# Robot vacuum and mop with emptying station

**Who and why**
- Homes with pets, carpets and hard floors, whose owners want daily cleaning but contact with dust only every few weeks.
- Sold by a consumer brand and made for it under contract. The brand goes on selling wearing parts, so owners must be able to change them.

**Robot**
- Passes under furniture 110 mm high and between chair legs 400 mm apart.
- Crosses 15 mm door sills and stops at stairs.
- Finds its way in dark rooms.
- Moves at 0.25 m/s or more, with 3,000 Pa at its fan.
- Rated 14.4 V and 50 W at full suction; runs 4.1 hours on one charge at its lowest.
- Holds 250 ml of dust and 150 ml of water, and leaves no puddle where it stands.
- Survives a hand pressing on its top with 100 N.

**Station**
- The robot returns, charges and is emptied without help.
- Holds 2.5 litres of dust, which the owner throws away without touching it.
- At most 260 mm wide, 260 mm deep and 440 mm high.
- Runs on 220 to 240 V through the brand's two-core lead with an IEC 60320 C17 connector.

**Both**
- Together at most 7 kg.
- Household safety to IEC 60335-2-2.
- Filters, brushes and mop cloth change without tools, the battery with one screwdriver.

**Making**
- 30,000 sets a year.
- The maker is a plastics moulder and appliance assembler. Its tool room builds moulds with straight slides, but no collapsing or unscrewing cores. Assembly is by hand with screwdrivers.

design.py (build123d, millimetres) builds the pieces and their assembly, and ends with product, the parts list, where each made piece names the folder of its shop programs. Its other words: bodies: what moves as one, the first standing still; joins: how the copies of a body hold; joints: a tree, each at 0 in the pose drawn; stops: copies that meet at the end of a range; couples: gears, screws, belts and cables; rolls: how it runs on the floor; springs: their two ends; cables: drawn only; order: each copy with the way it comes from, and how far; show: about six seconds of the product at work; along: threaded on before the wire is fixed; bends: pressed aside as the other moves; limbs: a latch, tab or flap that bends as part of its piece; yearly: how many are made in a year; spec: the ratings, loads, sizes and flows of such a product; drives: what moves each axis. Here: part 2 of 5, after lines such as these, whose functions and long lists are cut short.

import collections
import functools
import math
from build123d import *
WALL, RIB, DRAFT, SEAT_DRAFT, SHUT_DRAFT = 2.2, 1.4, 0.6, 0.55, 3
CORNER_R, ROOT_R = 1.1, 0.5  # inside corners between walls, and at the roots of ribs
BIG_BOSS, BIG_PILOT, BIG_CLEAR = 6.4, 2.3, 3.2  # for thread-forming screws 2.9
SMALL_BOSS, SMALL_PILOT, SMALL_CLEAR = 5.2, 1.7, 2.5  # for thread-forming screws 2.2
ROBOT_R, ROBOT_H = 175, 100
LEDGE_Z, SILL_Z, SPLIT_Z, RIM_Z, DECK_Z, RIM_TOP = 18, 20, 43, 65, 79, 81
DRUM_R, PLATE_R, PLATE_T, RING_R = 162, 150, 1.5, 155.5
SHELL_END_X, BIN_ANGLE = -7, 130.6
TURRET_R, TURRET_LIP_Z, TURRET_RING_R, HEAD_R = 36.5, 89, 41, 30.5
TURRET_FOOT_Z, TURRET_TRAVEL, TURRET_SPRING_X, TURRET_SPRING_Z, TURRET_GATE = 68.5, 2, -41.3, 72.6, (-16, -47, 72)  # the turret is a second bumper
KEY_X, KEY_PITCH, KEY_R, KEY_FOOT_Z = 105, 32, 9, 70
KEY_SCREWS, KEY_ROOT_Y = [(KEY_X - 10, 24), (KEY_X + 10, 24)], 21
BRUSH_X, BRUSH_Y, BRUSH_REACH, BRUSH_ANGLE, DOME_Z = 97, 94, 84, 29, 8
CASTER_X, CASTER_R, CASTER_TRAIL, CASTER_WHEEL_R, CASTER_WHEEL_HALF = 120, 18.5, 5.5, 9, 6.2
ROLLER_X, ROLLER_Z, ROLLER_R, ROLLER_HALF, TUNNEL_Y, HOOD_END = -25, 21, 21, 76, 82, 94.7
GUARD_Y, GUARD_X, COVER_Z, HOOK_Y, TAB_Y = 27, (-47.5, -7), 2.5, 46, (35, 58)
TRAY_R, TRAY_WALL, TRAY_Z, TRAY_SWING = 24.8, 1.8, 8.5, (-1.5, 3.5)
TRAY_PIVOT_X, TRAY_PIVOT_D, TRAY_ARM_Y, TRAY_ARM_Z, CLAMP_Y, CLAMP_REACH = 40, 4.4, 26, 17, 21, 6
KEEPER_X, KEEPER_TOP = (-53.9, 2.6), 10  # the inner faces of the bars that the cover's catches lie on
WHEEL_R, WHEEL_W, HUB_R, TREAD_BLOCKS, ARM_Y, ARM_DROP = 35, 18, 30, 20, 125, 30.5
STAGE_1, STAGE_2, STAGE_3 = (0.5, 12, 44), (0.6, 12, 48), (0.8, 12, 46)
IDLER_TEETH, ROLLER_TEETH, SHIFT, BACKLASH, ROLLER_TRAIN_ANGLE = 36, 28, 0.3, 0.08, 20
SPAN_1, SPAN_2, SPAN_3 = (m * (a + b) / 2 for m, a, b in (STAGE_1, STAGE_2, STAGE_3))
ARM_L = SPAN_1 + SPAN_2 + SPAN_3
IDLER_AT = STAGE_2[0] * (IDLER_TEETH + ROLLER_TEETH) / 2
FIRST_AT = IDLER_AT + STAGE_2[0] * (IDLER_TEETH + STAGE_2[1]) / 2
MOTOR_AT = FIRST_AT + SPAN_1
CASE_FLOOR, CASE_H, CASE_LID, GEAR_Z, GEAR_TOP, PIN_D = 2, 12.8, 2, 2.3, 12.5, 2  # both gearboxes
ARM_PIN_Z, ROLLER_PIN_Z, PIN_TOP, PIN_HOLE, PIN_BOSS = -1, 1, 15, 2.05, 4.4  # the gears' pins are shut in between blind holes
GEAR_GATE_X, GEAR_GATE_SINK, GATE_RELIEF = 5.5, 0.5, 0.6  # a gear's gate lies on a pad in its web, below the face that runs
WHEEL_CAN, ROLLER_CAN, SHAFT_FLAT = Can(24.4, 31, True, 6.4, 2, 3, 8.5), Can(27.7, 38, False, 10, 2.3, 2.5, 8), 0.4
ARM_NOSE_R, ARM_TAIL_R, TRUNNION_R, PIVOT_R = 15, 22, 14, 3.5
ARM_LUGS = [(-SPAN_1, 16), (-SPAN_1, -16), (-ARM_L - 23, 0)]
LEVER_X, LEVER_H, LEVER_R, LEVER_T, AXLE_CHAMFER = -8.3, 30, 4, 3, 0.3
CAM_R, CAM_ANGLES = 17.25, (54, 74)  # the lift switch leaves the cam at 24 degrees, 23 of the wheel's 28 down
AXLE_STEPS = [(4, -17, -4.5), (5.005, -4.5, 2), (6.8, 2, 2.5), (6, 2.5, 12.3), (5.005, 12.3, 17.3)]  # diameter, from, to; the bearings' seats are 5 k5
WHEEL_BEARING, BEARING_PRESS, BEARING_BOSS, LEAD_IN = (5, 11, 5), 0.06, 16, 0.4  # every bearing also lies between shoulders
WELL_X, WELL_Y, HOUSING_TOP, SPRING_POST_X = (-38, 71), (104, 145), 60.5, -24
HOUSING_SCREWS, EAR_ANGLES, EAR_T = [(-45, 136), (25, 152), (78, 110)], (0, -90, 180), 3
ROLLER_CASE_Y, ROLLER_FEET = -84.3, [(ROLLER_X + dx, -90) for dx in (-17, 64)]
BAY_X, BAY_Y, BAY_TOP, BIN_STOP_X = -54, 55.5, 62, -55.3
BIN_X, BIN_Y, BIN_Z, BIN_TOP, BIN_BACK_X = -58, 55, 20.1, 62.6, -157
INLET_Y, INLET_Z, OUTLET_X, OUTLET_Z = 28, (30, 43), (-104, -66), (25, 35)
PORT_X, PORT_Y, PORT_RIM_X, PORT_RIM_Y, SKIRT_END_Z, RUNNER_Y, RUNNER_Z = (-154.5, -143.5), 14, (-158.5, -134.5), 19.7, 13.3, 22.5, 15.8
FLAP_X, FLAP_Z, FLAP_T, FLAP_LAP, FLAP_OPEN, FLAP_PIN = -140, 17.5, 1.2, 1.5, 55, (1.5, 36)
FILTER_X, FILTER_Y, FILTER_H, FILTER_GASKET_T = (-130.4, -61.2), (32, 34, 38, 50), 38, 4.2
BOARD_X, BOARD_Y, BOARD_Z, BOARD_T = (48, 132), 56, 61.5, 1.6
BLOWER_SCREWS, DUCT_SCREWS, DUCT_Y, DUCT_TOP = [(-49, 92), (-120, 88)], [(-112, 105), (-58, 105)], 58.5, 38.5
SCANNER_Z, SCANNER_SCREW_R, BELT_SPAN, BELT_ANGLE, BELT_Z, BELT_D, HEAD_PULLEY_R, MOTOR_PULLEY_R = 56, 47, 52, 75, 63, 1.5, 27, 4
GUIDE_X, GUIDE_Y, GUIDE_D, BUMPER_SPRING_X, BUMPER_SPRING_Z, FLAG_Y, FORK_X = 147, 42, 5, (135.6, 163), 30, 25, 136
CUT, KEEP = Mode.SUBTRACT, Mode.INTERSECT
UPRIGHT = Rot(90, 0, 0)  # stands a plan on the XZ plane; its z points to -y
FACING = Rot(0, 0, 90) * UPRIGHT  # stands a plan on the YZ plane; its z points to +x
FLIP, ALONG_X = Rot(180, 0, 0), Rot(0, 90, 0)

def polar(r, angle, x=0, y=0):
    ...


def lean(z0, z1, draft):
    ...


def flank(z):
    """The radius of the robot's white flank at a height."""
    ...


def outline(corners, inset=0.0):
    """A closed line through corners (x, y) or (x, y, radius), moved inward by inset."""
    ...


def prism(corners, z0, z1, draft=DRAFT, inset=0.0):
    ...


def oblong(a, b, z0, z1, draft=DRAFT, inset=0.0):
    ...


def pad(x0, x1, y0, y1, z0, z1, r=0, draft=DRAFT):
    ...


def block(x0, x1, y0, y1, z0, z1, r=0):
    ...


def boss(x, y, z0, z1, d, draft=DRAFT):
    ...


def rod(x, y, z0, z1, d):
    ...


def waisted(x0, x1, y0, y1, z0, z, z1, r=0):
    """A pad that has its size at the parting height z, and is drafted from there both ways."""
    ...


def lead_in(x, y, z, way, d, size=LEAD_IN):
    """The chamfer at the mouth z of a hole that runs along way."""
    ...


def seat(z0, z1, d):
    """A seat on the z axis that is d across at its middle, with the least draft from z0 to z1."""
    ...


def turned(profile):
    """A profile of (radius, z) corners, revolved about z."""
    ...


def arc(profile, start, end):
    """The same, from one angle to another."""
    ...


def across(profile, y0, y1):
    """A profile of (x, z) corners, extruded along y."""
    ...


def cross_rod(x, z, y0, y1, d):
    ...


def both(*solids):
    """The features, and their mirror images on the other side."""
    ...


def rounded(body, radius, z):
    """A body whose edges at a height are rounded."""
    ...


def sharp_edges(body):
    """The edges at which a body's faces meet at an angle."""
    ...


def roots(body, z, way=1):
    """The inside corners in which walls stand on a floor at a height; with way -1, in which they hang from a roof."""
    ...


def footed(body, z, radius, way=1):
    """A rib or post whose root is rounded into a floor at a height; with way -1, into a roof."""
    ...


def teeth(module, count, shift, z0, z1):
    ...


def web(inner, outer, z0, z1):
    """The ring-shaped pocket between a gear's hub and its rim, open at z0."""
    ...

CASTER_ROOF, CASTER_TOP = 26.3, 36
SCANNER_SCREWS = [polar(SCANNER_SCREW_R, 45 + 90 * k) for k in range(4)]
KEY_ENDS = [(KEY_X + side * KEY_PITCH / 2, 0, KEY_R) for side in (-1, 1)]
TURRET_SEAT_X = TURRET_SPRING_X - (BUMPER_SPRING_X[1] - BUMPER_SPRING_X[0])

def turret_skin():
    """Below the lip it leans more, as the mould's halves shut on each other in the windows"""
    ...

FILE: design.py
def make_turret_cap():
    """Slides rearward on the shell's four bosses, against a spring, when it meets low furniture; its flag then cuts a light gate."""
    ring_top, foot, (gate_x, gate_y, _) = DECK_Z + PLATE_T + 0.4, TURRET_FOOT_Z, TURRET_GATE
    slope = turned([(0, foot), (TURRET_RING_R - 0.6, foot), (TURRET_RING_R - 1.4, DECK_Z + 1), (TURRET_R, 85), (0, 85)])
    flare = (pad(30, 45, -4.4, 4.4, foot, 85, draft=12) & slope) - turret_skin()
    slots = [[(x + dx, y, BIG_BOSS / 2 + 0.05) for dx in (0, TURRET_TRAVEL)] for x, y in SCANNER_SCREWS]
    with BuildPart() as cap:
        add(turret_skin())
        add(turned([(0, 60), (TURRET_R - 1.1, 60), (TURRET_R - 1.9, ROBOT_H - 1.8, 0.8), (0, ROBOT_H - 1.8)]), mode=CUT)
        with PolarLocations(0, 4):  # four posts, deeper than the wall
            add(pad(HEAD_R + TURRET_TRAVEL + 0.5, TURRET_R - 0.4, -1.6, 1.6, ROBOT_H - 1, foot))
        with PolarLocations(0, 4):  # the windows between them
            add(prism([(1.1, 1.1), (60, 1.1), (1.1, 60)], foot - 1, TURRET_LIP_Z), mode=CUT)
        with PolarLocations(0, 4):
            add(flare)
        add(turned([(TURRET_R + 1.9, foot), (TURRET_RING_R + 0.1, foot), (TURRET_RING_R - 0.1, ring_top, 0.4), (39.8, ring_top), (TURRET_R + 2.1, DECK_Z - 1.5)]))
        with PolarLocations(0, 4, 45):
            add(block(39.5, SCANNER_SCREW_R, -4.5, 4.5, foot, foot + 2))
        add([oblong(*slot, foot, foot + 2, 0, -2.2) for slot in slots])
        # the spring's seat and the tongue under it; the flag on its arm
        add([pad(TURRET_SPRING_X - 0.05, -39.5, -4, 4, foot, DECK_Z - 2.3), block(TURRET_SEAT_X + 3, -38.5, -3, 3, foot - 1.5, foot),
             waisted(gate_x + 11, gate_x + 21, gate_y - 0.8, gate_y + 0.8, foot - 4, foot, foot + 1.5), block(gate_x + 17.6, gate_x + 21, gate_y, -40, foot, foot + 1.5)])
        add([oblong(*slot, foot - 1, foot + 3, 0) for slot in slots], mode=CUT)
    return cap.part


def make_key_strip():
    """Hangs on two leaves, so that either end can be pressed on to the switch under its stem."""
    top = DECK_Z + PLATE_T + 0.3
    with BuildPart() as keys:
        add([oblong(*KEY_ENDS, KEY_FOOT_Z, top), block(KEY_X - 14, KEY_X + 14, KEY_ROOT_Y, KEY_ROOT_Y + 6, KEY_FOOT_Z, KEY_FOOT_Z + 1.2, 1),
             *(block(x - 2.5, x + 2.5, 0, y, KEY_FOOT_Z, KEY_FOOT_Z + 1.2) for x, y in KEY_SCREWS)])
        add([rounded(oblong(*KEY_ENDS, KEY_FOOT_Z - 1, top - 1.6, inset=1.5), 0.8, top - 1.6), *(rod(x, y, 65, 75, SMALL_CLEAR) for x, y in KEY_SCREWS)], mode=CUT)
        add([boss(x, 0, top - 1, BOARD_Z + BOARD_T + 5.25, 3) for x, _, _ in KEY_ENDS])
    return keys.part


# ================================================================ wheel modules
# Gearbox pieces lie in the right arm's frame: the origin on the pivot, x forward, y up, z outward.
ARM_ENDS = (0, 0, ARM_NOSE_R), (-ARM_L, 0, ARM_TAIL_R)
ARM_PINS = [-SPAN_1, -SPAN_1 - SPAN_2]
LID_TOP = CASE_H + CASE_LID
LEVER_TIP = (Rot(0, 0, -ARM_DROP) * Pos(LEVER_X, LEVER_H)).position
SPRING_Y, SPRING_Z = ARM_Y + CASE_H - LEVER_T / 2, WHEEL_R + LEVER_TIP.Y
SWITCH_AT = ARM_L, ARM_Y + 3.5
TYRE_Z = -WHEEL_W - 1, -1


def motor_seat(x, y, can, angle=0):
    """Holes for a motor's nose and its two screws."""
    return [rod(x, y, -1, 3, can.nose + 0.2), *(rod(*polar(can.screw_r, angle + a, x, y), -1, 3, can.thread + 0.2) for a in (90, 270))]


def pin_hole(x, y, mouth, end):
    return rod(x, y, mouth, end, PIN_HOLE) + lead_in(x, y, mouth, math.copysign(1, end - mouth), PIN_HOLE)


def bearing_seat(mouth, end):
    d = WHEEL_BEARING[1] - BEARING_PRESS
    return Pos(-ARM_L, 0) * (seat(mouth, end, d) + lead_in(0, 0, mouth, math.copysign(1, end - mouth), d))


def gear_bore():
    return rod(0, 0, 0, 14, PIN_D + 0.1) + lead_in(0, 0, GEAR_Z, 1, PIN_D + 0.1, 0.3)


def gate_relief(x, y, z, way):
    """A ring-shaped pocket in the face z that a gear runs on, in which the vestige of its gate goes round free."""
    return Pos(x, y) * web(2 * GEAR_GATE_X - 4, 2 * GEAR_GATE_X + 4, z, z + way * GATE_RELIEF)


def lift_cam():
    """Round about the pivot, so that the switch stays pressed until the wheel is nearly right down."""
    foot, crest = (Vector(*polar(r, angle)) for r, angle in zip((ARM_NOSE_R - 0.3, CAM_R), CAM_ANGLES))
    return boss(0, 0, CASE_H, 0, 2 * CAM_R, 1) & prism([(0, 5), tuple(foot)[:2], tuple(crest * 2 - foot)[:2], polar(22, 104)], CASE_H, 0, 1)


@functools.cache
def make_right_arm():
    shoulder = WELL_Y[0] + 0.6 - ARM_Y
    with BuildPart() as arm:
        add([oblong(*ARM_ENDS, CASE_H, 0, 1), lift_cam(),
             Rot(0, 0, -ARM_DROP) * oblong((LEVER_X, 10, LEVER_R), (LEVER_X, LEVER_H, LEVER_R), CASE_H, CASE_H - LEVER_T, 0)])
        add(rounded(oblong(*ARM_ENDS, CASE_H + 1, CASE_FLOOR, 1, 1.8), CORNER_R, CASE_FLOOR), mode=CUT)
        add(boss(-ARM_L, 0, 0.5, -4.3, BEARING_BOSS))
        fillet(roots(arm.part, 0, -1), CORNER_R)
        add([*(boss(x, y, CASE_H, 0, SMALL_BOSS) for x, y in ARM_LUGS), *(boss(x, 0, 0.5, ARM_PIN_Z - 1.2, PIN_BOSS) for x in ARM_PINS),
             boss(0, 0, 0, shoulder, 2 * ARM_NOSE_R - 0.5, 0.8), boss(0, 0, shoulder, shoulder - 3, 2 * TRUNNION_R + 0.05, 1)])
        add([rounded(boss(0, 0, 0, shoulder - 4, 24.6, -0.9), 0.8, 0), *motor_seat(0, 0, WHEEL_CAN), bearing_seat(CASE_FLOOR, -3), rod(-ARM_L, 0, -5, 0, 8.4),
             *(rod(x, y, CASE_H, CASE_H - 6, SMALL_PILOT) for x, y in ARM_LUGS), *(pin_hole(x, 0, CASE_FLOOR, ARM_PIN_Z) for x in ARM_PINS),
             rod(LEVER_TIP.X, LEVER_TIP.Y, 0, 15, 3), gate_relief(ARM_PINS[0], 0, CASE_FLOOR, -1)], mode=CUT)
    return arm.part


def make_left_arm():
    with BuildPart() as arm:
        add(make_right_arm())
        mirror(about=Plane.XY, mode=Mode.REPLACE)
    return arm.part


@functools.cache
def make_right_arm_cover():
    shoulder = WELL_Y[1] - 0.2 - ARM_Y
    with BuildPart() as cover:
        add([oblong(*ARM_ENDS, CASE_H, LID_TOP), *(boss(x, y, CASE_H, LID_TOP, SMALL_BOSS) for x, y in ARM_LUGS), *(boss(x, 0, CASE_H, PIN_TOP + 1.3, PIN_BOSS) for x in ARM_PINS),
             boss(-ARM_L, 0, CASE_H, 18.6, BEARING_BOSS), boss(0, 0, CASE_H, shoulder, 10.5), boss(0, 0, LID_TOP, LID_TOP + 1.8, 20, 70), seat(shoulder, shoulder + 3, 2 * PIVOT_R),
             arc([(ARM_NOSE_R - 3.1, CASE_H - 1), (ARM_NOSE_R - 1.9, CASE_H - 1), (ARM_NOSE_R - 1.9, CASE_H + 1), (ARM_NOSE_R - 3.1, CASE_H + 1)], -80, 80)])
        add([bearing_seat(CASE_H, AXLE_STEPS[-1][2]), rod(-ARM_L, 0, 15, 20, 8.4), boss(0, 0, CASE_H, shoulder - 2, 6.4), boss(0, 0, shoulder - 2, shoulder + 1.5, 3.4),
             *(rod(x, y, 0, 20, SMALL_CLEAR) for x, y in ARM_LUGS), *(pin_hole(x, 0, CASE_H, PIN_TOP + 0.15) for x in ARM_PINS), gate_relief(ARM_PINS[1], 0, CASE_H, 1)], mode=CUT)
    return cover.part


def make_left_arm_cover():
    with BuildPart() as cover:
        add(make_right_arm_cover())
        mirror(about=Plane.XY, mode=Mode.REPLACE)
    return cover.part


def shaft_flat(can, z0, z1):
    return block(can.shaft / 2 - SHAFT_FLAT, 2, -2, 2, z0, z1)


def make_motor_pinion(can=WHEEL_CAN):
    """Pressed on until it stands on the end of the shaft's flat."""
    with BuildPart() as pinion:
        add(teeth(STAGE_1[0], STAGE_1[1], SHIFT, GEAR_Z, 7.1))
        add((rod(0, 0, 0, 8, can.shaft - 0.05) + lead_in(0, 0, GEAR_Z, 1, can.shaft - 0.05, 0.2)) - shaft_flat(can, 0, 8), mode=CUT)
    return pinion.part


def make_roller_pinion():
    return make_motor_pinion(ROLLER_CAN)


def make_first_gear():
    with BuildPart() as gear:
        add([teeth(STAGE_1[0], STAGE_1[2], -SHIFT, GEAR_Z, 6.8), teeth(STAGE_2[0], STAGE_2[1], SHIFT, 6.8, GEAR_TOP)])
        add([web(5.6, 17.5, GEAR_Z, 5), gear_bore()], mode=CUT)
        add(boss(GEAR_GATE_X, 0, 5, GEAR_Z + GEAR_GATE_SINK, 2.4, 2))
    return gear.part


def make_second_gear():
    with BuildPart() as gear:
        add([teeth(STAGE_3[0], STAGE_3[1], SHIFT, GEAR_Z, 7.6), teeth(STAGE_2[0], STAGE_2[2], -SHIFT, 7.6, GEAR_TOP)])
        add([web(5.6, 23.5, GEAR_TOP, 9.6), gear_bore()], mode=CUT)
        add(boss(GEAR_GATE_X, 0, 9.6, GEAR_TOP - GEAR_GATE_SINK, 2.4, 2))
    return gear.part


def make_axle_gear():
    with BuildPart() as gear:
        add([teeth(STAGE_3[0], STAGE_3[2], -SHIFT, GEAR_Z + 0.2, 7.2), boss(0, 0, 7, 11.5, 10.5)])
        add([web(10.5, 30.5, GEAR_Z + 0.2, 5), *(seat(z, 7, AXLE_STEPS[3][0] - 0.04) for z in (GEAR_Z + 0.2, 11.5)), lead_in(0, 0, GEAR_Z + 0.2, 1, AXLE_STEPS[3][0], 0.15)], mode=CUT)
    return gear.part


def make_wheel_axle():
    """Knurled where the hub and the gear are pressed on; the gear stops at the collar."""
    with BuildPart() as axle:
        for d, start, end in AXLE_STEPS:
            with BuildSketch(Plane.XY.offset(start)):
                Circle(d / 2)
            extrude(amount=end - start)
        rims = axle.edges().filter_by(GeomType.CIRCLE).sort_by(Axis.Z)
        chamfer([rims[0], rims[-1], rims.group_by(Axis.Z)[1].sort_by(SortBy.RADIUS)[-1]], AXLE_CHAMFER)
    return axle.part


def make_wheel_hub():
    inner, outer = TYRE_Z
    with BuildPart() as hub:
        add(turned([(0, inner), (HUB_R + 1, inner), (HUB_R + 1, inner + 1.2), (HUB_R, inner + 1.2), (HUB_R - 0.2, outer), (HUB_R - 2.1, outer), (HUB_R - 2.3, inner + WALL, 1),
                    (4.4, inner + WALL, 1), (4.2, -4.9), (0, -4.9)]))
        with PolarLocations(0, 6):
            add(pad(3.5, HUB_R - 1.5, -0.7, 0.7, inner + 1, -9))
        add([seat(-4.9, -9, AXLE_STEPS[0][0] + 0.12), seat(-9, AXLE_STEPS[0][1] - 0.3, AXLE_STEPS[0][0] - 0.02), turned([(6, inner - 1), (24, inner - 1), (23, inner + 0.6), (7, inner + 0.6)])], mode=CUT)
    return hub.part


def make_tyre():
    """Two rows of blocks, half a pitch apart. Stretched by 4 % over the hub."""
    inner, outer = TYRE_Z[0] + 1.2, TYRE_Z[1]
    middle, root, pitch = (inner + outer) / 2, WHEEL_R - 2.4, 360 / TREAD_BLOCKS
    with BuildPart() as tyre:
        add(turned([(HUB_R - 1.1, inner), (root - 0.2, inner), (root, middle), (root - 0.2, outer), (HUB_R - 1.3, outer)]))
        for edge, start in ((inner, 0), (outer, pitch / 2)):
            with PolarLocations(0, TREAD_BLOCKS, start):
                add(arc([(root - 1, middle), (WHEEL_R, middle), (WHEEL_R - 0.2, edge, 1), (root - 1, edge)], -0.31 * pitch, 0.31 * pitch))
    return tyre.part


def arched(fender, radius):
    """A fender with both its arches rounded."""
    return fender.fillet(radius, sharp_edges(fender).filter_by_position(Axis.Z, 51, 75))


def housing_skin():
    box = pad(WELL_X[0] - 2, WELL_X[1] + 2, WELL_Y[0] - 2, WELL_Y[1] + 2, WHEEL_R, HOUSING_TOP, 4)
    fender = across([(-34, 50), (34, 50), (19, 73.5, 12), (-19, 73.5, 12)], 90, 140) & pad(-40, 40, WELL_Y[0] - 1.7, ARM_Y + 2.6, 50, 75)
    skin = rounded(box & boss(0, 0, WHEEL_R - 1, 70, 2 * 159.4), CORNER_R + 2, HOUSING_TOP) + arched(fender, CORNER_R + 2)
    return skin.fillet(CORNER_R, roots(skin, HOUSING_TOP))


def saddles():
    return [cross_rod(ARM_L, WHEEL_R, WELL_Y[0] - 4, WELL_Y[0] + 1, 2 * TRUNNION_R + 0.3), cross_rod(ARM_L, WHEEL_R, WELL_Y[1] - 1, WELL_Y[1] + 3, 2 * PIVOT_R + 0.3)]


@functools.cache
def make_left_wheel_housing():
    """Closes the saddles of the pivot, stops the arm both ways and anchors its spring."""
    roof = HOUSING_TOP - 2
    box = pad(*WELL_X, *WELL_Y, WHEEL_R - 1, roof, 2) & boss(0, 0, WHEEL_R - 2, 70, 2 * 157.9)
    fender = across([(-31.8, 50), (31.8, 50), (17.9, 71.6, 10), (-17.9, 71.6, 10)], 90, 140) & pad(-40, 40, WELL_Y[0] + 0.3, ARM_Y + 0.6, 50, 75)
    x, y = SWITCH_AT
    gusset = across([(-3, WHEEL_R), (6, WHEEL_R), (6, WHEEL_R + 17), (-3, WHEEL_R + EAR_T)], 0, 9) & pad(-3, 7, 3.9, 5.5, WHEEL_R, WHEEL_R + 18)
    ear = pad(-4, 6, -5.5, 5.5, WHEEL_R, WHEEL_R + EAR_T, 1).fuse(*both(gusset))
    with BuildPart() as housing:
        add([housing_skin(), *((Pos(*at) * Rot(0, 0, angle) * ear) & boss(0, 0, WHEEL_R - 1, 70, 2 * 159.4) for at, angle in zip(HOUSING_SCREWS, EAR_ANGLES))])
        add([rounded(box, CORNER_R, roof), arched(fender, CORNER_R)], mode=CUT)
        add([pad(-1.2, 1.2, ARM_Y + 2, ARM_Y + 13, roof + 1, WHEEL_R + ARM_TAIL_R - 0.02), boss(SPRING_POST_X, SPRING_Y, roof + 1, SPRING_Z + 4, 4.4)])
        add([*saddles(), block(ARM_L + LEVER_X - LEVER_R, ARM_L + 12.5, SPRING_Y - 2.2, SPRING_Y + 2.2, roof - 0.5, 62),
             block(x - 8.3, x + 4.3, y - 2.8, y + 2.8, roof - 0.5, 62), *(rod(ex, ey, 30, 40, BIG_CLEAR) for ex, ey in HOUSING_SCREWS)], mode=CUT)
    return housing.part


def make_right_wheel_housing():
    with BuildPart() as housing:
        add(make_left_wheel_housing())
        mirror(about=Plane.XZ, mode=Mode.REPLACE)
    return housing.part


# Coil springs as (wire, outside diameter, active coils, free length, fitted length)
WHEEL_SPRING_X = SPRING_POST_X + 2.2, ARM_L + LEVER_TIP.X - LEVER_R - 1.2
WHEEL_SPRING = 0.7, 6.5, 46, 46, round(WHEEL_SPRING_X[1] - WHEEL_SPRING_X[0], 1)  # its hooks reach on round the post and through the lever; the robot's weight folds the arm to its stop
BUMPER_SPRING = 0.5, 8, 10, 35, BUMPER_SPRING_X[1] - BUMPER_SPRING_X[0]


def coil(wire, outside, coils, free, fitted):
    with BuildPart() as spring:
        with BuildSketch():
            Circle(outside / 2)
            Circle(outside / 2 - wire, mode=CUT)
        extrude(amount=fitted)
    return spring.part


def make_wheel_spring():
    return coil(*WHEEL_SPRING)


def make_bumper_spring():
    return coil(*BUMPER_SPRING)


# ================================================================ caster, about its stem
CASTER_Z, CASTER_PIN_L = (5.5, 20, CASTER_ROOF - 0.1), 20  # underside, roof of the wheel's pocket, top
CASTER_SOLE_R, CASTER_CONE_Z = 10.5, 12.5  # the fork's underside is a cone that ends inside the belly, so that it rides up a threshold
STEM_D, STEM_HEAD_R, CLIP_D, CLIP_T, CASTER_PIN_HOLE = 4, 3.4, 3.2, 0.6, 1.95


def caster_pin_hole():
    return cross_rod(-CASTER_TRAIL, CASTER_WHEEL_R, -20, 20, CASTER_PIN_HOLE)


def caster_bowl(inset):
    """The profile of the fork's sole and cone, moved inward by inset."""
    low = CASTER_Z[0] + inset
    return [(0, low), (CASTER_SOLE_R - 0.4 * inset, low, 4 - inset), (CASTER_R - 0.1 - inset, CASTER_CONE_Z + 0.45 * inset, 4 - inset)]


def make_caster_fork(drilled=True):
    low, roof, top = CASTER_Z
    reach = CASTER_WHEEL_R + 0.9
    with BuildPart() as fork:
        add(turned([*caster_bowl(0), (CASTER_R, 18), (0, 18)]))
        add(turned([*caster_bowl(1.8), (CASTER_R - 1.8, 19), (0, 19)]), mode=CUT)
        hump = pad(-CASTER_TRAIL - reach - 1.8, -CASTER_TRAIL + reach + 1.8, -10, 10, low + 1, roof + 1.8, 6)
        add([hump & turned([*caster_bowl(0.9), (CASTER_R - 0.9, 18), (CASTER_R - 1.2, 30), (0, 30)]), boss(0, 0, roof + 1, top, 8.4)])
        add([pad(-CASTER_TRAIL - reach, -CASTER_TRAIL + reach, -7.4, 7.4, low - 1, roof, 4), rod(0, 0, roof - 1, 30, STEM_D - 0.04)], mode=CUT)
        if drilled:
            add(caster_pin_hole(), mode=CUT)
    return fork.part


def make_caster_wheel():
    """Its hub stands proud of its sides, so that the vestige of the gate on one of them runs clear of the fork."""
    side, hub, bore = CASTER_WHEEL_HALF, CASTER_WHEEL_HALF + GATE_RELIEF, PIN_D / 2 + 0.08
    with BuildPart() as wheel:
        with BuildSketch(Plane.XZ):
            with BuildLine():
                Polyline((6.4, -side), (3, -side), (3, -hub), (bore, -hub), (bore, hub), (3, hub), (3, side), (6.4, side))
                ThreePointArc((6.4, side), (CASTER_WHEEL_R, 0), (6.4, -side))
            make_face()
        revolve(axis=Axis.Z)
        add([web(6.2, 10.4, way * side, way) for way in (-1, 1)], mode=CUT)
    return wheel.part

STEM_Z = CASTER_Z[1] - 1.4, CASTER_Z[1], CASTER_TOP + 0.2, CASTER_TOP + 2.6  # head, shank, groove, end


def make_caster_stem():
    head, shank, groove, end = STEM_Z
    r = STEM_D / 2
    with BuildPart() as stem:
        add(turned([(0, head), (STEM_HEAD_R, head, 0.4), (STEM_HEAD_R, shank), (r, shank), (r, groove), (CLIP_D / 2, groove), (CLIP_D / 2, groove + CLIP_T + 0.05),
                    (r, groove + CLIP_T + 0.05), (r, end, 0.3), (0, end)]))
    return stem.part


# ================================================================ side brushes, about their shafts
BRUSH_HUB_Z, BRUSH_SQUARE, TUFT_ROOT, ARM_REACH = (2.6, DOME_Z - 0.4), 5, 15, 26


def brush_arm():
    return pad(9, ARM_REACH, -3.6, 3.6, BRUSH_HUB_Z[1], BRUSH_HUB_Z[0] + 0.4, 1, 2)


def make_brush_hub():
    low, top = BRUSH_HUB_Z
    with BuildPart() as hub:
        add(turned([(0, low), (11.6, low, 3), (12, top), (0, top)]))
        with PolarLocations(0, 3):
            add(brush_arm())
        with PolarLocations(0, 3):
            add(block(TUFT_ROOT, ARM_REACH + 1, -2, 2, top - 3, top), mode=CUT)
        half = BRUSH_SQUARE / 2 + 0.05
        add([web(11, 19, top, low + 2), block(-half, half, -half, half, 0, 10), rod(0, 0, low, low + 2, 8.4)], mode=CUT)
    return hub.part


def make_bristle_tuft():
    """Rows are (radius, width, middle height, thickness)."""
    middle = BRUSH_HUB_Z[1] - 1.5
    rows = [(TUFT_ROOT, 4, middle, 3), (ARM_REACH + 0.5, 4, middle, 3), (38, 5.5, 3.9, 2.8), (52, 8.5, 1.6, 2.4), (68, 12, 1, 2), (BRUSH_REACH - 1, 16, 0.8, 1.6)]
    with BuildPart() as tuft:
        for r, width, z, thickness in rows:
            with BuildSketch(Plane.YZ.offset(r)):
                with Locations((0, z)):
                    Rectangle(width, thickness)
        loft(ruled=True)
    return tuft.part


# ================================================================ roller, along y about its own axis
CORE_R, SLEEVE_R, ROLLER_TWIST, ROLLER_SQUARE, ROLLER_BEARING = 9.8, 11, 120, 6, (8, 16, 5)
CORE_END, SQUARE_END, CAP_END, SLEEVE_BORE = -80, ROLLER_CASE_Y - 5, 86, 19.1
CAP_L, CAP_STUB_L = CAP_END - ROLLER_HALF - 0.6, 5.4
ROW_LENGTH, GROOVE_R, DOVETAIL = 2 * ROLLER_HALF - 2, 13.6, (11, 6)  # half angles of a bristle strip's foot and neck


def roller_bore():
    d = ROLLER_BEARING[1] - BEARING_PRESS
    return UPRIGHT * rod(0, 0, -ROLLER_HALF - 1, -ROLLER_HALF + ROLLER_BEARING[2], d).fuse(lead_in(0, 0, -ROLLER_HALF, 1, d, 0.3), boss(0, 0, -ROLLER_HALF, -CORE_END - 2.5, 15, 0.52))


def make_roller_core():
    half = ROLLER_SQUARE / 2
    with BuildPart() as core:
        add(UPRIGHT * turned([(0, -ROLLER_HALF), (CORE_R - 0.4, -ROLLER_HALF), (CORE_R, -ROLLER_HALF + 0.8), (CORE_R, -CORE_END - 0.8), (CORE_R - 0.4, -CORE_END), (0, -CORE_END + 0.4)]))
        add(across([(half * 2 ** 0.5, 0, 0.6), (0, half * 2 ** 0.5, 0.6), (-half * 2 ** 0.5, 0, 0.6), (0, -half * 2 ** 0.5, 0.6)], SQUARE_END, CORE_END + 1))
        add([roller_bore(), cross_rod(0, 0, SQUARE_END, CORE_END, 2.4)], mode=CUT)
    return core.part


def twisted(face):
    """A section carried along the roller with its twist, and slit where the guard wires cross."""
    solid = Solid.extrude_linear_with_rotation(Pos(0, 0, -ROW_LENGTH / 2) * face, (0, 0, -ROW_LENGTH / 2), (0, 0, ROW_LENGTH), ROLLER_TWIST)
    return UPRIGHT * solid.cut(*(turned([(15, y - 1.5), (25, y - 1.5), (25, y + 1.5), (15, y + 1.5)]) for y in (-GUARD_Y, GUARD_Y)))


def make_roller_blades():
    """Between each two blades, a pair of ribs makes a dovetail groove for a bristle strip."""
    foot, neck = DOVETAIL
    edges = []
    for at in range(0, 360, 120):
        blade = [polar(SLEEVE_R, at - 5), polar(ROLLER_R, at - 1.4), polar(ROLLER_R, at + 1.4), polar(SLEEVE_R, at + 5)]
        ribs = [polar(r, at + 60 + side * angle) for side in (-1, 1) for r, angle in ((SLEEVE_R, foot + 10), (GROOVE_R, neck + 7), (GROOVE_R, neck), (SLEEVE_R, foot))[::-side]]
        for points, middle, end in ((blade, at + 20, ribs[0]), (ribs, at + 100, polar(SLEEVE_R, at + 115))):
            edges += [*(Edge.make_line(a, b) for a, b in zip(points, points[1:])), Edge.make_three_point_arc(points[-1], polar(SLEEVE_R, middle), end)]
    with BuildPart() as blades:
        add(twisted(Face(Wire(edges))))
        add(cross_rod(0, 0, -90, 90, SLEEVE_BORE), mode=CUT)
    return blades.part


def make_bristle_row():
    foot, neck = DOVETAIL
    half = (SLEEVE_R + 0.03, foot - 0.2), (GROOVE_R, neck - 0.2), (ROLLER_R, 7)
    with BuildPart() as row:
        add(twisted(Face(outline([polar(r, 60 + side * angle) for side in (-1, 1) for r, angle in half[::-side]]))))
    return row.part


def make_roller_cap():
    """Stands in the tunnel's hood and carries the idle bearing; z runs from its outer end to the roller."""
    with BuildPart() as cap:
        add([pad(-7, 7, -7, 7, 0, CAP_L, 1.5), boss(0, 0, CAP_L, CAP_L + 0.6, 10), seat(CAP_L, CAP_L + CAP_STUB_L, ROLLER_BEARING[0] + BEARING_PRESS)])
        add([pad(-5.2, 5.2, -5.2, 5.2, -1, CAP_L - 1.8, 1), boss(0, 0, CAP_L - 2, CAP_L + 3.8, 4.4)], mode=CUT)
    return cap.part


# ---------------------------------------------------------------- the floating tray and its cover, about the robot's axis
TRAY_X, BAR_T, SPIGOT_L = (ROLLER_X - TRAY_R, ROLLER_X + TRAY_R), 1.3, 2.5
CATCH_X = KEEPER_X[0] + 0.15, KEEPER_X[1] - 0.15
COVER_Y, LIP_X, LEAF_ROOT_Y, LEAF_SWING = 84, -44, 27, 3.2
BOOT_X, BOOT_L, BOOT_COLLAR, BOOT_T, BOOT_FLARE, BOOT_RIM_R = TRAY_X[0] + 0.05, 10, 5.4, 1.5, 55, 0.4
BOOT_EDGE = Plane.XY.offset(BOOT_L).rotated((-TRAY_SWING[1] - DRAFT, 0, 0))  # parallel to the bin's face when the tray is right up


def tunnel(inset):
    """The roller's housing, with the throat to the bin and the hood over the end cap; inset by its wall it is the room in them."""
    half, top, end, low = TRAY_R - inset, ROLLER_Z + TRAY_R - inset, TUNNEL_Y + TRAY_WALL - inset, TRAY_Z - inset
    rim = half + lean(low, ROLLER_Z, DRAFT) * (1 if inset else -1)
    side = [(rim, low), *([] if inset else [(half, ROLLER_Z)]), (half - lean(ROLLER_Z, top, DRAFT), top, half - 1)]
    section = [(ROLLER_X + way * dx, *rest) for way in (1, -1) for dx, *rest in side[::way]]
    box = lambda x0, x1, y0, y1, z: pad(x0, x1, y0, y1, low, z) if inset else waisted(x0, x1, y0, y1, low, ROLLER_Z, z)
    barrel = across(section, -100, 100) & box(-80, 20, -end, end, top + 1)
    throat = box(ROLLER_X - half - 0.1 - inset / 8, ROLLER_X - 4, -INLET_Y - 4.2 + inset, INLET_Y + 4.2 - inset, top + 0.3)
    cap_hood = box(ROLLER_X - 9.2 + inset, ROLLER_X + 9.2 - inset, 70, HOOD_END - inset, ROLLER_Z + 8.9 - inset)
    if inset:
        barrel, throat, cap_hood = (room.fillet(TRAY_WALL / 2, sharp_edges(room).filter_by_position(Axis.Z, low + 1, 60)) for room in (barrel, throat, cap_hood))
        return barrel.fuse(throat, cap_hood)
    body = barrel.fuse(throat, cap_hood)
    hood_root = sharp_edges(body).filter_by_position(Axis.Y, end - 0.5, end).filter_by_position(Axis.X, ROLLER_X - 10, ROLLER_X + 10).filter_by_position(Axis.Z, low + 1, ROLLER_Z + 10)
    return body.fillet(TRAY_WALL / 2, hood_root)


def roller_inlet():
    return FACING * pad(-INLET_Y, INLET_Y, *INLET_Z, BOOT_X - SPIGOT_L - 0.5, BOOT_X + 4, 2)


def keeper_room(k):
    """What the rear (0) or the front (1) keeper takes up, from the tray's rim to its parting. The mould's halves shut on its sides."""
    way = 2 * k - 1
    return pad(*sorted((TRAY_X[k] - way * 0.4, KEEPER_X[k] + way * (BAR_T - 0.1))), HOOK_Y - 6.9, HOOK_Y + 6.9, TRAY_Z, ROLLER_Z, draft=-SHUT_DRAFT)


def drive_notch():
    """The way of the roller's square end through the tray's end wall."""
    return pad(ROLLER_X - 5, ROLLER_X + 5, ROLLER_CASE_Y - 1, -TUNNEL_Y + 1, TRAY_Z - 1, ROLLER_Z + 5)


def keeper(k):
    """A loop for one of the cover's catches. The rear loops' cheeks stop the rising tray under the ledge."""
    way = 2 * k - 1
    wall, far = TRAY_X[k] + way * 0.3, KEEPER_X[k] + way * 3
    cheek = LEDGE_Z - (TRAY_PIVOT_X - KEEPER_X[0] + BAR_T) * math.sin(math.radians(TRAY_SWING[1]))
    hollow = lambda x, y, z: pad(*sorted((wall, x)), HOOK_Y - y, HOOK_Y + y, z, ROLLER_Z + 1, draft=-DRAFT)
    return keeper_room(k).cut(hollow(KEEPER_X[k], 5.3, TRAY_Z), hollow(far, 5.35, KEEPER_TOP), hollow(far, 9, cheek))


def make_roller_tray():
    """Carries the roller and its drive, and rests on the floor by their weight."""
    z, (rear_x, foot_y), (front_x, _) = ROLLER_Z, *ROLLER_FEET
    arm = across([(ROLLER_X, TRAY_ARM_Z), (TRAY_PIVOT_X + 5, TRAY_ARM_Z), (TRAY_PIVOT_X + 5, z + 3.5), (TRAY_PIVOT_X - 6, z + 3.5), (ROLLER_X, z + 22)], 0, 40)
    arm &= waisted(ROLLER_X, TRAY_PIVOT_X + 3.5, TRAY_ARM_Y - 1.2, TRAY_ARM_Y + 1.2, TRAY_ARM_Z - 1, z, z + 23)
    edge = -TUNNEL_Y - TRAY_WALL
    with BuildPart() as tray:
        add([tunnel(0), *both(arm)])
        fillet(tray.edges(Select.NEW).filter_by(GeomType.ELLIPSE).filter_by_position(Axis.X, -20, 0), ROOT_R)
        add([*both(keeper(0), keeper(1)), cross_rod(TRAY_PIVOT_X, z, -TRAY_ARM_Y, TRAY_ARM_Y, TRAY_PIVOT_D),
             FACING * pad(-INLET_Y - 1.3, INLET_Y + 1.3, INLET_Z[0] - 1.3, INLET_Z[1] + 1.3, BOOT_X + 0.5, BOOT_X - SPIGOT_L, 3.3)])
        # the gearbox stands on an ear and on a ribbed bracket
        add([block(rear_x - 3.5, rear_x + 3.5, foot_y - 3.5, edge + 1, z - TRAY_WALL, z, 1), block(front_x - 4.5, front_x + 3.5, foot_y - 3.5, edge + 3, z - TRAY_WALL, z, 1),
             block(ROLLER_X, front_x + 3.5, edge + 0.2, edge + 10, z - TRAY_WALL, z, 1), footed(pad(ROLLER_X, front_x + 2.5, edge + 0.8, edge + 2.6, z - 1, z - 6), z - TRAY_WALL, ROOT_R, -1),
             *(boss(x, y, z - 1, z - 5, SMALL_BOSS) for x, y in ROLLER_FEET)])
        add([tunnel(TRAY_WALL), roller_inlet(), drive_notch(), *(rod(x, y, z - 6, z, SMALL_PILOT) for x, y in ROLLER_FEET)], mode=CUT)
    return tray.part


def make_tray_clamp():
    """Closes a saddle over the tray's pivot, whose axis is its origin."""
    with BuildPart() as clamp:
        add([oblong((-CLAMP_REACH, 0, 3), (CLAMP_REACH, 0, 3), 0, 2, 0), cross_rod(0, 0, -4, 4, TRAY_PIVOT_D + 3.2) & pad(-5, 5, -3, 3, 0, 5, draft=1)])
        add([cross_rod(0, 0, -4, 4, TRAY_PIVOT_D + 0.3), *(rod(x, 0, 0, 3, SMALL_CLEAR) for x in (-CLAMP_REACH, CLAMP_REACH))], mode=CUT)
    return clamp.part


def skirt(half_x, half_y, r, collar, length, flare, thickness=1.1):
    """A soft sleeve along z: a collar for a rim of that size, then a lip that flares outward."""
    with BuildPart() as sleeve:
        for wall, mode in ((thickness, Mode.ADD), (0, CUT)):
            plan = -half_x - wall, half_x + wall, -half_y - wall, half_y + wall
            add([block(*plan, 0, collar, r + wall), pad(*plan, collar, length, r + wall, -flare)], mode=mode)
    return sleeve.part


def make_inlet_boot():
    """Of 50 Shore A. Its lip is longer at the top, so that it lies bent all round on the bin's face wherever the tray stands; it flares widely, so that it bends easily and the tray floats."""
    with BuildPart() as boot:
        add(skirt(INLET_Y + 1.3, (INLET_Z[1] - INLET_Z[0]) / 2 + 1.3, 3.3, BOOT_COLLAR, BOOT_L + 1.5, BOOT_FLARE, BOOT_T))
        split(bisect_by=BOOT_EDGE, keep=Keep.BOTTOM)
        fillet(boot.faces().filter_by(BOOT_EDGE)[0].outer_wire().edges(), BOOT_RIM_R)
    return boot.part


def catch(k):
    """A stem on the cover whose barb lies on the rear (0) or the front (1) keeper."""
    x, way, top = CATCH_X[k], 2 * k - 1, KEEPER_TOP + 0.05
    section = [(x - 1.5 * way, TRAY_Z - 1), (x - 0.05 * way, TRAY_Z - 1), (x, TRAY_Z), (x, top), (x + 0.7 * way, top), (x + 0.7 * way, top + 0.5), (x - 0.5 * way, top + 1.7), (x - 1.4 * way, top + 1.7)]
    return across(section, HOOK_Y - 6, HOOK_Y + 6) & pad(x - 5, x + 5, HOOK_Y - 5, HOOK_Y + 5, TRAY_Z - 1, 15)


def catch_window():
    """The way through a tab to the underside of its barb. The mould's halves shut on three of its sides."""
    x, top = CATCH_X[0], KEEPER_TOP + 0.05
    return pad(x - 1.6, x + 2, HOOK_Y - 5.5, HOOK_Y + 5.5, COVER_Z, top, draft=SHUT_DRAFT) & pad(x - 3, x + 0.1, 0, 80, COVER_Z, top)


def guard_groove():
    (near, far), floor = GUARD_X, COVER_Z + 1.8
    section = [(near - 0.55, 0), (far + 0.55, 0), (far + 0.55, floor), (far - 0.6, floor), (far - 1.8, COVER_Z + 0.6), (near + 1.8, COVER_Z + 0.6), (near + 0.6, floor), (near - 0.55, floor)]
    return across(section, GUARD_Y - 0.55, GUARD_Y + 0.55)


def make_roller_cover():
    """Hooks in at its front. At the rear two catches stand on leaves, which a finger on each tab pushes forward to free them."""
    floor, cap_z, (rear, front) = COVER_Z + 1.8, ROLLER_Z - 7.1, CATCH_X
    ramp_ = lambda inset: across([(-70, COVER_Z + inset), (front - 6 - inset / 3, COVER_Z + inset), (front + 1, COVER_Z + 4.5 + inset * 1.2), (front + 1, 20), (-70, 20)], -120, 120)
    leaf = pad(rear - 0.6, rear + 2, LEAF_ROOT_Y - 5, TAB_Y[1] - 1, TRAY_Z, COVER_Z).fuse(pad(rear, TRAY_X[0] + 1, LEAF_ROOT_Y - 4, LEAF_ROOT_Y, TRAY_Z, COVER_Z), pad(rear - 3.2, rear + 1.5, *TAB_Y, TRAY_Z, COVER_Z, 1))
    leaf = leaf.cut(pad(rear - 1.9, rear, TAB_Y[0] + 1.4, TAB_Y[1] - 1.4, TRAY_Z, floor), catch_window())
    with BuildPart() as cover:
        add([pad(TRAY_X[0], front, -COVER_Y, COVER_Y, TRAY_Z, COVER_Z, 3, 3) & ramp_(0), pad(ROLLER_X - 9, ROLLER_X + 9, 70, HOOD_END, TRAY_Z, COVER_Z, 2, 3)])
        rooms = (pad(TRAY_X[0] + 1.7, front - 3.4, -COVER_Y + 1.7, COVER_Y - 1.7, TRAY_Z + 1, floor, 1.5, 3) & ramp_(1.8),
                 pad(ROLLER_X - 7.3, ROLLER_X + 7.3, 70, HOOD_END - 1.7, TRAY_Z + 1, floor, 1.5, 3))
        add([room.fillet(0.9, sharp_edges(room).filter_by_position(Axis.Z, 0, TRAY_Z)) for room in rooms], mode=CUT)
        lip_rib = footed(pad(LIP_X - 1.5, LIP_X + 0.03, -COVER_Y + 1.2, COVER_Y - 1.2, floor - 1, TRAY_Z - 0.5), floor, ROOT_R) & block(-60, LIP_X + 0.03, -COVER_Y + 1.2, COVER_Y - 1.2, 0, TRAY_Z)
        add([lip_rib, *(footed(pad(ROLLER_X - 6, ROLLER_X + 6, y, y + 2, floor - 1, z), floor, ROOT_R) for y, z in ((CAP_END + 0.1, ROLLER_Z - 2), (80.5, cap_z))),
             *both(leaf, catch(0), catch(1), pad(TRAY_X[0] + TRAY_WALL - 0.1, LIP_X - 1, 60, 61.6, floor - 1, TRAY_Z + 2), *(boss(x, GUARD_Y, floor - 1, TRAY_Z - 0.2, 3.6) for x in GUARD_X))])
        add([block(LIP_X + 0.03, -10, -ROLLER_HALF - 1.5, ROLLER_HALF + 1.5, 0, floor + 0.01),
             *both(guard_groove(), *(rod(x, GUARD_Y, 0, 12, 1.1) for x in GUARD_X))], mode=CUT)
    return cover.part


GUARD_D, GUARD_BEND, GUARD_RUN, GUARD_TOP = 1, 1.5, COVER_Z, TRAY_Z - 0.5


def make_guard_wire():
    with BuildPart() as wire:
        with BuildLine() as path:
            FilletPolyline(*((x, 0, z) for x, z in ((GUARD_X[0], GUARD_TOP), (GUARD_X[0], GUARD_RUN), (GUARD_X[1], GUARD_RUN), (GUARD_X[1], GUARD_TOP))), radius=GUARD_BEND)
        with BuildSketch(Plane.XY.offset(GUARD_TOP)):
            with Locations((GUARD_X[0], 0)):
                Circle(GUARD_D / 2)
        sweep(path=path.line)
    return wire.part


def make_roller_lip():
    """Lies flat here: x along the roller, y up."""
    with BuildPart() as lip:
        with BuildSketch():
            Rectangle(2 * ROLLER_HALF + 2, TRAY_Z - 0.5, align=(Align.CENTER, Align.MIN))
            with Locations((-GUARD_Y, 0), (GUARD_Y, 0)):
                Rectangle(3.2, 7, mode=CUT)
        extrude(amount=1)
    return lip.part


# ---------------------------------------------------------------- roller gearbox: origin on the roller's axis, x forward, y up, z outward
TRAIN = Rot(0, 0, ROLLER_TRAIN_ANGLE)
ROLLER_LUGS = [polar(r, ROLLER_TRAIN_ANGLE + a) for r, a in ((12.6, 120), (44, 21), (44, -21))]
ROLLER_CASE_ENDS = (0, 0, 11.8), (*polar(MOTOR_AT, ROLLER_TRAIN_ANGLE), 16)
ROLLER_PINS = [polar(r, ROLLER_TRAIN_ANGLE) for r in (IDLER_AT, FIRST_AT)]


def make_roller_gear_case():
    with BuildPart() as case:
        add([oblong(*ROLLER_CASE_ENDS, CASE_H, 0),
             *(prism([(x - ROLLER_X + near, 0), (x - ROLLER_X + far, 0), (x - ROLLER_X + far, 2.2), (x - ROLLER_X + near, 2.2)], CASE_H, 0.5, 0.52)
               for (x, _), (near, far) in zip(ROLLER_FEET, ((-4, 6), (-21, 4))))])
        add(oblong(*ROLLER_CASE_ENDS, CASE_H + 1, CASE_FLOOR, inset=1.7), mode=CUT)
        add([boss(x, y, CASE_H, 0, SMALL_BOSS) for x, y in ROLLER_LUGS])
        add([*motor_seat(*ROLLER_CASE_ENDS[1][:2], ROLLER_CAN, ROLLER_TRAIN_ANGLE), rod(0, 0, -1, 3, 12.2), *(pin_hole(x, y, CASE_FLOOR, ROLLER_PIN_Z) for x, y in ROLLER_PINS),
             *(rod(x, y, CASE_H, CASE_H - 6, SMALL_PILOT) for x, y in ROLLER_LUGS), gate_relief(*ROLLER_PINS[1], CASE_FLOOR, -1),
             *(FLIP * UPRIGHT * oblong((x - ROLLER_X, y - ROLLER_CASE_Y, SMALL_CLEAR / 2), (x - ROLLER_X, 5, SMALL_CLEAR / 2 + 0.2), -1, 3, 0) for x, y in ROLLER_FEET)], mode=CUT)
    return case.part


def make_roller_gear_cover():
    with BuildPart() as cover:
        add([oblong(*ROLLER_CASE_ENDS, CASE_H, LID_TOP), *(boss(x, y, CASE_H, LID_TOP, SMALL_BOSS) for x, y in ROLLER_LUGS),
             *(boss(x, y, CASE_H, PIN_TOP + 1.3, PIN_BOSS) for x, y in ROLLER_PINS)])
        add([rod(0, 0, 0, 20, 3.7), lead_in(0, 0, CASE_H, 1, 3.7), *(pin_hole(x, y, CASE_H, PIN_TOP + 0.15) for x, y in ROLLER_PINS), *(rod(x, y, 0, 20, SMALL_CLEAR) for x, y in ROLLER_LUGS),
             gate_relief(*ROLLER_PINS[0], CASE_H, 1)], mode=CUT)
    return cover.part


def make_idler_gear():
    with BuildPart() as gear:
        add([teeth(STAGE_2[0], IDLER_TEETH, -SHIFT, 7.4, GEAR_TOP), boss(0, 0, 7.4, GEAR_Z, 5)])
        add([web(5.6, 16.5, GEAR_TOP, 9.4), gear_bore()], mode=CUT)
        add(boss(GEAR_GATE_X, 0, 9.4, GEAR_TOP - GEAR_GATE_SINK, 2.4, 2))
    return gear.part


def make_roller_gear():
    half = ROLLER_SQUARE / 2 + 0.1
    with BuildPart() as gear:
        add([teeth(STAGE_2[0], ROLLER_TEETH, SHIFT, 7.4, GEAR_TOP), boss(0, 0, 7.4, GEAR_Z, 13.6), rod(0, 0, GEAR_Z, 0, 12), rod(0, 0, GEAR_TOP, LID_TOP, 3.5)])
        add([Rot(0, 0, 45 - ROLLER_TRAIN_ANGLE) * pad(-half - 0.1, half + 0.1, -half - 0.1, half + 0.1, 0, 8, 0.4), web(4.5, 12.4, GEAR_TOP, 10)], mode=CUT)
    return gear.part


# ================================================================ bin and air path
BIN_FLOOR, BIN_LID_T, BIN_GASKET_T, BIN_STEP_Z, INLET_FLAP_SWING = BIN_Z + 2, 1.8, 2, 56.5, 70
BIN_RIM = BIN_TOP - 0.7 * BIN_GASKET_T
BIN_LATCH_X, BIN_LATCH_ROOT, BIN_CATCH_Y, BIN_LATCH_SWING = -165.9, 36, (12, 18), 4.4
CUP_X, CUP_Y, CUP_Z = (-172.5, -161.6), 10.5, 52
CLIP_Y, CLIP_Z, LID_TONGUE_Y = 43, 53, (41, 48)
FLAP_KNUCKLE_Y, FLAP_LUG_Y = (12, PORT_Y + FLAP_LAP), (15.7, 18.2)


def bin_inlet():
    return FACING * pad(-INLET_Y, INLET_Y, *INLET_Z, BIN_X + 1, BIN_X - 4, 2)


def bin_outlet():
    return FLIP * UPRIGHT * pad(*OUTLET_X, -OUTLET_Z[1], -OUTLET_Z[0], BIN_Y + 1, BIN_Y - 4, 2)


def bin_rooms(top):
    """The room for the dust, and the one behind it for the lid's catch."""
    side = BIN_Y - WALL
    rooms = [pad(BIN_BACK_X + WALL, BIN_X - WALL, -side, side, BIN_FLOOR, top, draft=-DRAFT),
             pad(-180, BIN_BACK_X, -side, side, BIN_FLOOR, top, draft=-DRAFT) & boss(0, 0, BIN_Z, top + 1, 2 * 170.9, -DRAFT)]
    return [room.fillet(CORNER_R, sharp_edges(room).filter_by_position(Axis.Z, 0, top - 1)) for room in rooms]


def flap_hole(d):
    return cross_rod(FLAP_X, FLAP_Z, -FLAP_LUG_Y[1] - 0.1, FLAP_LUG_Y[1] + 0.1, d)


def lid_slots():
    return both(FACING * block(LID_TONGUE_Y[0] - 0.3, LID_TONGUE_Y[1] + 0.3, BIN_TOP - 1.8, BIN_TOP + 0.1, -175, -162))


@functools.cache
def make_bin():
    top = RIM_Z - 0.3
    back, front = FILTER_X
    clip_lug = across([(BIN_X - 1, CLIP_Z), (BIN_X + 0.55, CLIP_Z), (BIN_X + 0.55, CLIP_Z + 0.6), (BIN_X - 1, CLIP_Z + 4)], CLIP_Y - 4, CLIP_Y + 4)
    with BuildPart() as bin_:
        # the curved wall that closes the robot's rear, and the box before it
        add(arc([(171, BIN_Z), (flank(BIN_Z), BIN_Z), (flank(BIN_STEP_Z), BIN_STEP_Z), (flank(BIN_STEP_Z) - 0.3, BIN_STEP_Z), (flank(top) - 0.3, top), (171.45, top)], 125, 235))
        add(prism([polar(100, BIN_ANGLE + 0.15), polar(260, BIN_ANGLE + 0.15), (-280, 0), polar(260, -BIN_ANGLE - 0.15), polar(100, -BIN_ANGLE - 0.15)], BIN_Z, top + 1), mode=KEEP)
        add([pad(-180, BIN_X, -BIN_Y, BIN_Y, BIN_Z, BIN_RIM, 3) & boss(0, 0, BIN_Z, top, 2 * 172.4), *both(block(BIN_X - 1, BIN_STOP_X - 0.03, 40, 50, BIN_Z, BIN_FLOOR), clip_lug)])
        fillet(bin_.edges(Select.NEW).filter_by(lambda edge: edge.bounding_box().size.Z > FILTER_H), CORNER_R)
        add([*bin_rooms(top + 1), pad(-176, -168, -CUP_Y - 1, CUP_Y + 1, CUP_Z - 4, top + 1, draft=-DRAFT), *lid_slots()], mode=CUT)
        # the filter's pocket: an end wall, and lips before the grid
        wall, high = FILTER_Y[0] - 2, BIN_FLOOR + FILTER_H
        add([pad(back - 2.1, back, wall, BIN_Y - 1, BIN_FLOOR - 1, high), pad(back - 1, back + 4, wall, FILTER_Y[0], BIN_FLOOR - 1, high),
             pad(front - 3, BIN_X - 1, wall, FILTER_Y[0], BIN_FLOOR - 1, high)])
        fillet([e for e in bin_.edges(Select.NEW) if e.center().Z < high - 1 and (e.center().X < back - 1.5 or e.center().Y < wall + 0.5)], ROOT_R)  # inside, the filters' frames need square corners
        # underneath: the rim for the port's seal, the lugs of its flap, and the runner that the station's funnel centres
        (near, far), under = PORT_RIM_X, BIN_Z + 0.5
        add([block(near, far, -PORT_RIM_Y, PORT_RIM_Y, BIN_Z - 1.6, under, 3) - block(near + 1.2, far - 1.2, 1.2 - PORT_RIM_Y, PORT_RIM_Y - 1.2, 0, under, 1.8),
             pad(-170, -162.5, -RUNNER_Y, RUNNER_Y, under, RUNNER_Z, 2.5) - pad(-168.5, -164, 1.5 - RUNNER_Y, RUNNER_Y - 1.5, RUNNER_Z, under, 1),
             *both(pad(FLAP_X - 2.1, FLAP_X + 2.1, *FLAP_LUG_Y, under, RUNNER_Z - 0.1))])
        add([block(*PORT_X, -PORT_Y, PORT_Y, BIN_Z - 1, BIN_FLOOR + 1, 2), flap_hole(FLAP_PIN[0] - 0.03), bin_inlet(), bin_outlet()], mode=CUT)
    return bin_.part


def finger_cup():
    return pad(*CUP_X, -CUP_Y, CUP_Y, BIN_TOP, CUP_Z)


def cup_mouth():
    """Opens the finger cup to the rear. The mould's halves shut along its sides, which lean for it"""
    return pad(-180, CUP_X[0] + 3, 2.1 - CUP_Y, CUP_Y - 2.1, CUP_Z + 3.5, BIN_TOP + BIN_LID_T, draft=-SHUT_DRAFT)


def clip_room():
    """What a clip takes up, with the way down to its barb. The mould's halves shut on its sides."""
    return pad(BIN_X - 0.7, BIN_X + 4, CLIP_Y - 5.5, CLIP_Y + 5.5, BIN_TOP + BIN_LID_T, CLIP_Z - 4, draft=SHUT_DRAFT)


def clip_window(low):
    return clip_room() & block(-70, BIN_X + 0.7, 0, 60, low, 70)


def make_bin_lid():
    """Hooks into the bin's rear wall and clips at the front. A leaf carries the catch, and a cup in which a finger presses it down and pulls the bin out."""
    top, x, (outer, inner) = BIN_TOP + BIN_LID_T, BIN_LATCH_X, CUP_X
    strap = [(BIN_X + 0.7, BIN_TOP), (BIN_X + 0.6, CLIP_Z - 0.05), (BIN_X - 0.1, CLIP_Z - 0.05), (BIN_X - 0.1, CLIP_Z - 0.6), (BIN_X + 1.1, CLIP_Z - 3), (BIN_X + 2.1, CLIP_Z - 3), (BIN_X + 2.25, BIN_TOP)]
    with BuildPart() as lid:
        add([block(-180, BIN_X - 0.3, -BIN_Y + 0.5, BIN_Y - 0.5, BIN_TOP, top, 3) & rod(0, 0, 0, 70, 2 * 171.1), block(outer, inner, -CUP_Y, CUP_Y, BIN_TOP, top),
             footed(pad(BIN_BACK_X - 1.4, BIN_BACK_X + 0.25, 3.2 - BIN_Y, BIN_Y - 3.2, BIN_TOP, BIN_TOP - 4), BIN_TOP, ROOT_R, -1),
             *both(block(BIN_X - 1, BIN_X + 2.25, CLIP_Y - 7.5, CLIP_Y + 7.5, BIN_TOP, top),
                   across(strap, 0, 60) & clip_room(),
                   block(-175, -161, *LID_TONGUE_Y, BIN_TOP - 1.6, BIN_TOP) & rod(0, 0, 0, 70, 2 * 172.2))])
        add([block(inner, inner + 1.5, -CUP_Y - 1.5, BIN_LATCH_ROOT + 4, BIN_TOP, 70), block(-180, inner, -CUP_Y - 1.5, -CUP_Y, BIN_TOP, 70),
             *both(clip_window(BIN_TOP))], mode=CUT)
        add([finger_cup(), block(inner - 1.6, inner, CUP_Y - 1, BIN_LATCH_ROOT - 6, BIN_TOP - 2, BIN_TOP),
             block(outer, inner, CUP_Y - 1, BIN_LATCH_ROOT + 4, BIN_TOP - 0.7, BIN_TOP) & rod(0, 0, 0, 70, 2 * 170.2),
             *(footed(pad(FILTER_X[0], BIN_X - 5, y - 1, y + 1, BIN_TOP, BIN_FLOOR + FILTER_H + 0.05), BIN_TOP, ROOT_R, -1) for y in (FILTER_Y[1] + 0.2, FILTER_Y[2] + 5)),
             across([(x - 1.9, top - 0.5), (x - 1.9, RIM_Z + 1), (x - 1.2, RIM_Z + 1), (x + 1.7, top), (x + 1.7, top - 0.5)], *BIN_CATCH_Y)])
        add([rounded(pad(outer + 1.5, inner - 1.6, 1.6 - CUP_Y, CUP_Y - 1.6, CUP_Z + 1.5, top, 1, -DRAFT), 0.7, CUP_Z + 1.5), cup_mouth()], mode=CUT)
    return lid.part


BIN_GASKET_X = BIN_BACK_X + 0.3, BIN_X - 0.3


def make_bin_gasket():
    length, width = BIN_GASKET_X[1] - BIN_GASKET_X[0], 2 * BIN_Y - 1
    return flat(length, width, BIN_GASKET_T, (length - 7, width - 7))


def make_filter_grid():
    """Lies flat here: x along the pocket, y up. Its two bars hold the HEPA filter against its gasket."""
    length, pitch = FILTER_X[1] - FILTER_X[0] - 0.2, 8
    with BuildPart() as grid:
        with BuildSketch():
            Rectangle(length, FILTER_H)
            with GridLocations(pitch, pitch, 8, 4):
                Rectangle(pitch - 1.6, pitch - 1.6, mode=CUT)
        extrude(amount=FILTER_Y[1] - FILTER_Y[0])
        add([pad(x - 0.8, x + 0.8, -FILTER_H / 2, FILTER_H / 2, 0, FILTER_Y[1] - FILTER_Y[2]) for x in (0.8 - length / 2, length / 2 - 0.8)])
    return grid.part


def flat(length, width, thickness, opening=None, r=2):
    """A pad, flap or gasket cut from sheet."""
    with BuildPart() as piece:
        with BuildSketch():
            RectangleRounded(length, width, r)
            if opening:
                RectangleRounded(*opening, 2, mode=CUT)
        extrude(amount=thickness)
    return piece.part


def ring(outside, inside, thickness):
    with BuildPart() as piece:
        with BuildSketch():
            Circle(outside / 2)
            if inside:
                Circle(inside / 2, mode=CUT)
        extrude(amount=thickness)
    return piece.part


def make_filter_foam():
    return flat(FILTER_X[1] - FILTER_X[0] - 2.8, FILTER_H + 1, FILTER_Y[2] - FILTER_Y[1])


def make_filter_gasket():
    """Squeezed by 30 % between the HEPA filter's frame and the wall round the outlet."""
    length, t = FILTER_X[1] - FILTER_X[0] - 0.2, FILTER_GASKET_T
    return flat(length, FILTER_H, t, (length - 2 * t - 0.2, FILTER_H - 2 * t - 0.2))


def make_outlet_gasket():
    return flat(OUTLET_X[1] - OUTLET_X[0] + 10, OUTLET_Z[1] - OUTLET_Z[0] + 9, DUCT_Y - BIN_Y + 1.5, (OUTLET_X[1] - OUTLET_X[0], OUTLET_Z[1] - OUTLET_Z[0] - 1.2))


def make_blower_gasket():
    return ring(42, 28, 3.5)


def make_inlet_flap():
    """Hangs inside the inlet: the robot's own suction lifts it, the station's leaves it a way for air."""
    return flat(2 * INLET_Y + 2.6, INLET_Z[1] - INLET_Z[0] + 8, 0.5)


FLAP_HEEL = polar(3.6, math.degrees(math.asin((BIN_Z - FLAP_Z) / 3.6)) - FLAP_OPEN)


def flap_plate(z0, z1):
    return block(PORT_X[0] - FLAP_LAP - FLAP_X, PORT_X[1] + FLAP_LAP - FLAP_X, -FLAP_KNUCKLE_Y[1], FLAP_KNUCKLE_Y[1], z0, z1, 1)

def make_emptying_flap():
    """About its pin. A spring holds it shut under the port; the station's suction pulls it down until its heels meet the bin."""
    top = BIN_Z - FLAP_Z
    under = top - FLAP_T
    knuckle = [(-7, under), (-1.4, -1.7, 1), (2.6, -1.7, 0.5), FLAP_HEEL, (1.2, under + 0.5), (-7, under + 0.5)]
    with BuildPart() as flap:
        add([flap_plate(under, top), *both(across(knuckle, 0, 20) & waisted(-9, 5, *FLAP_KNUCKLE_Y, -3, FLAP_HEEL[1], top))])
        add(cross_rod(0, 0, -20, 20, FLAP_PIN[0] + 0.15), mode=CUT)
    return flap.part


# A torsion spring on the flap's pin, wound up by 60 degrees: 3 N mm shut, 5.7 open
FLAP_WIRE, FLAP_COIL_R, FLAP_TURNS, FLAP_PITCH, FLAP_LEGS, FLAP_LEG_ANGLE, FLAP_PRELOAD = 0.4, 1.2, 12, 0.45, (4.3, 9), 17, 60
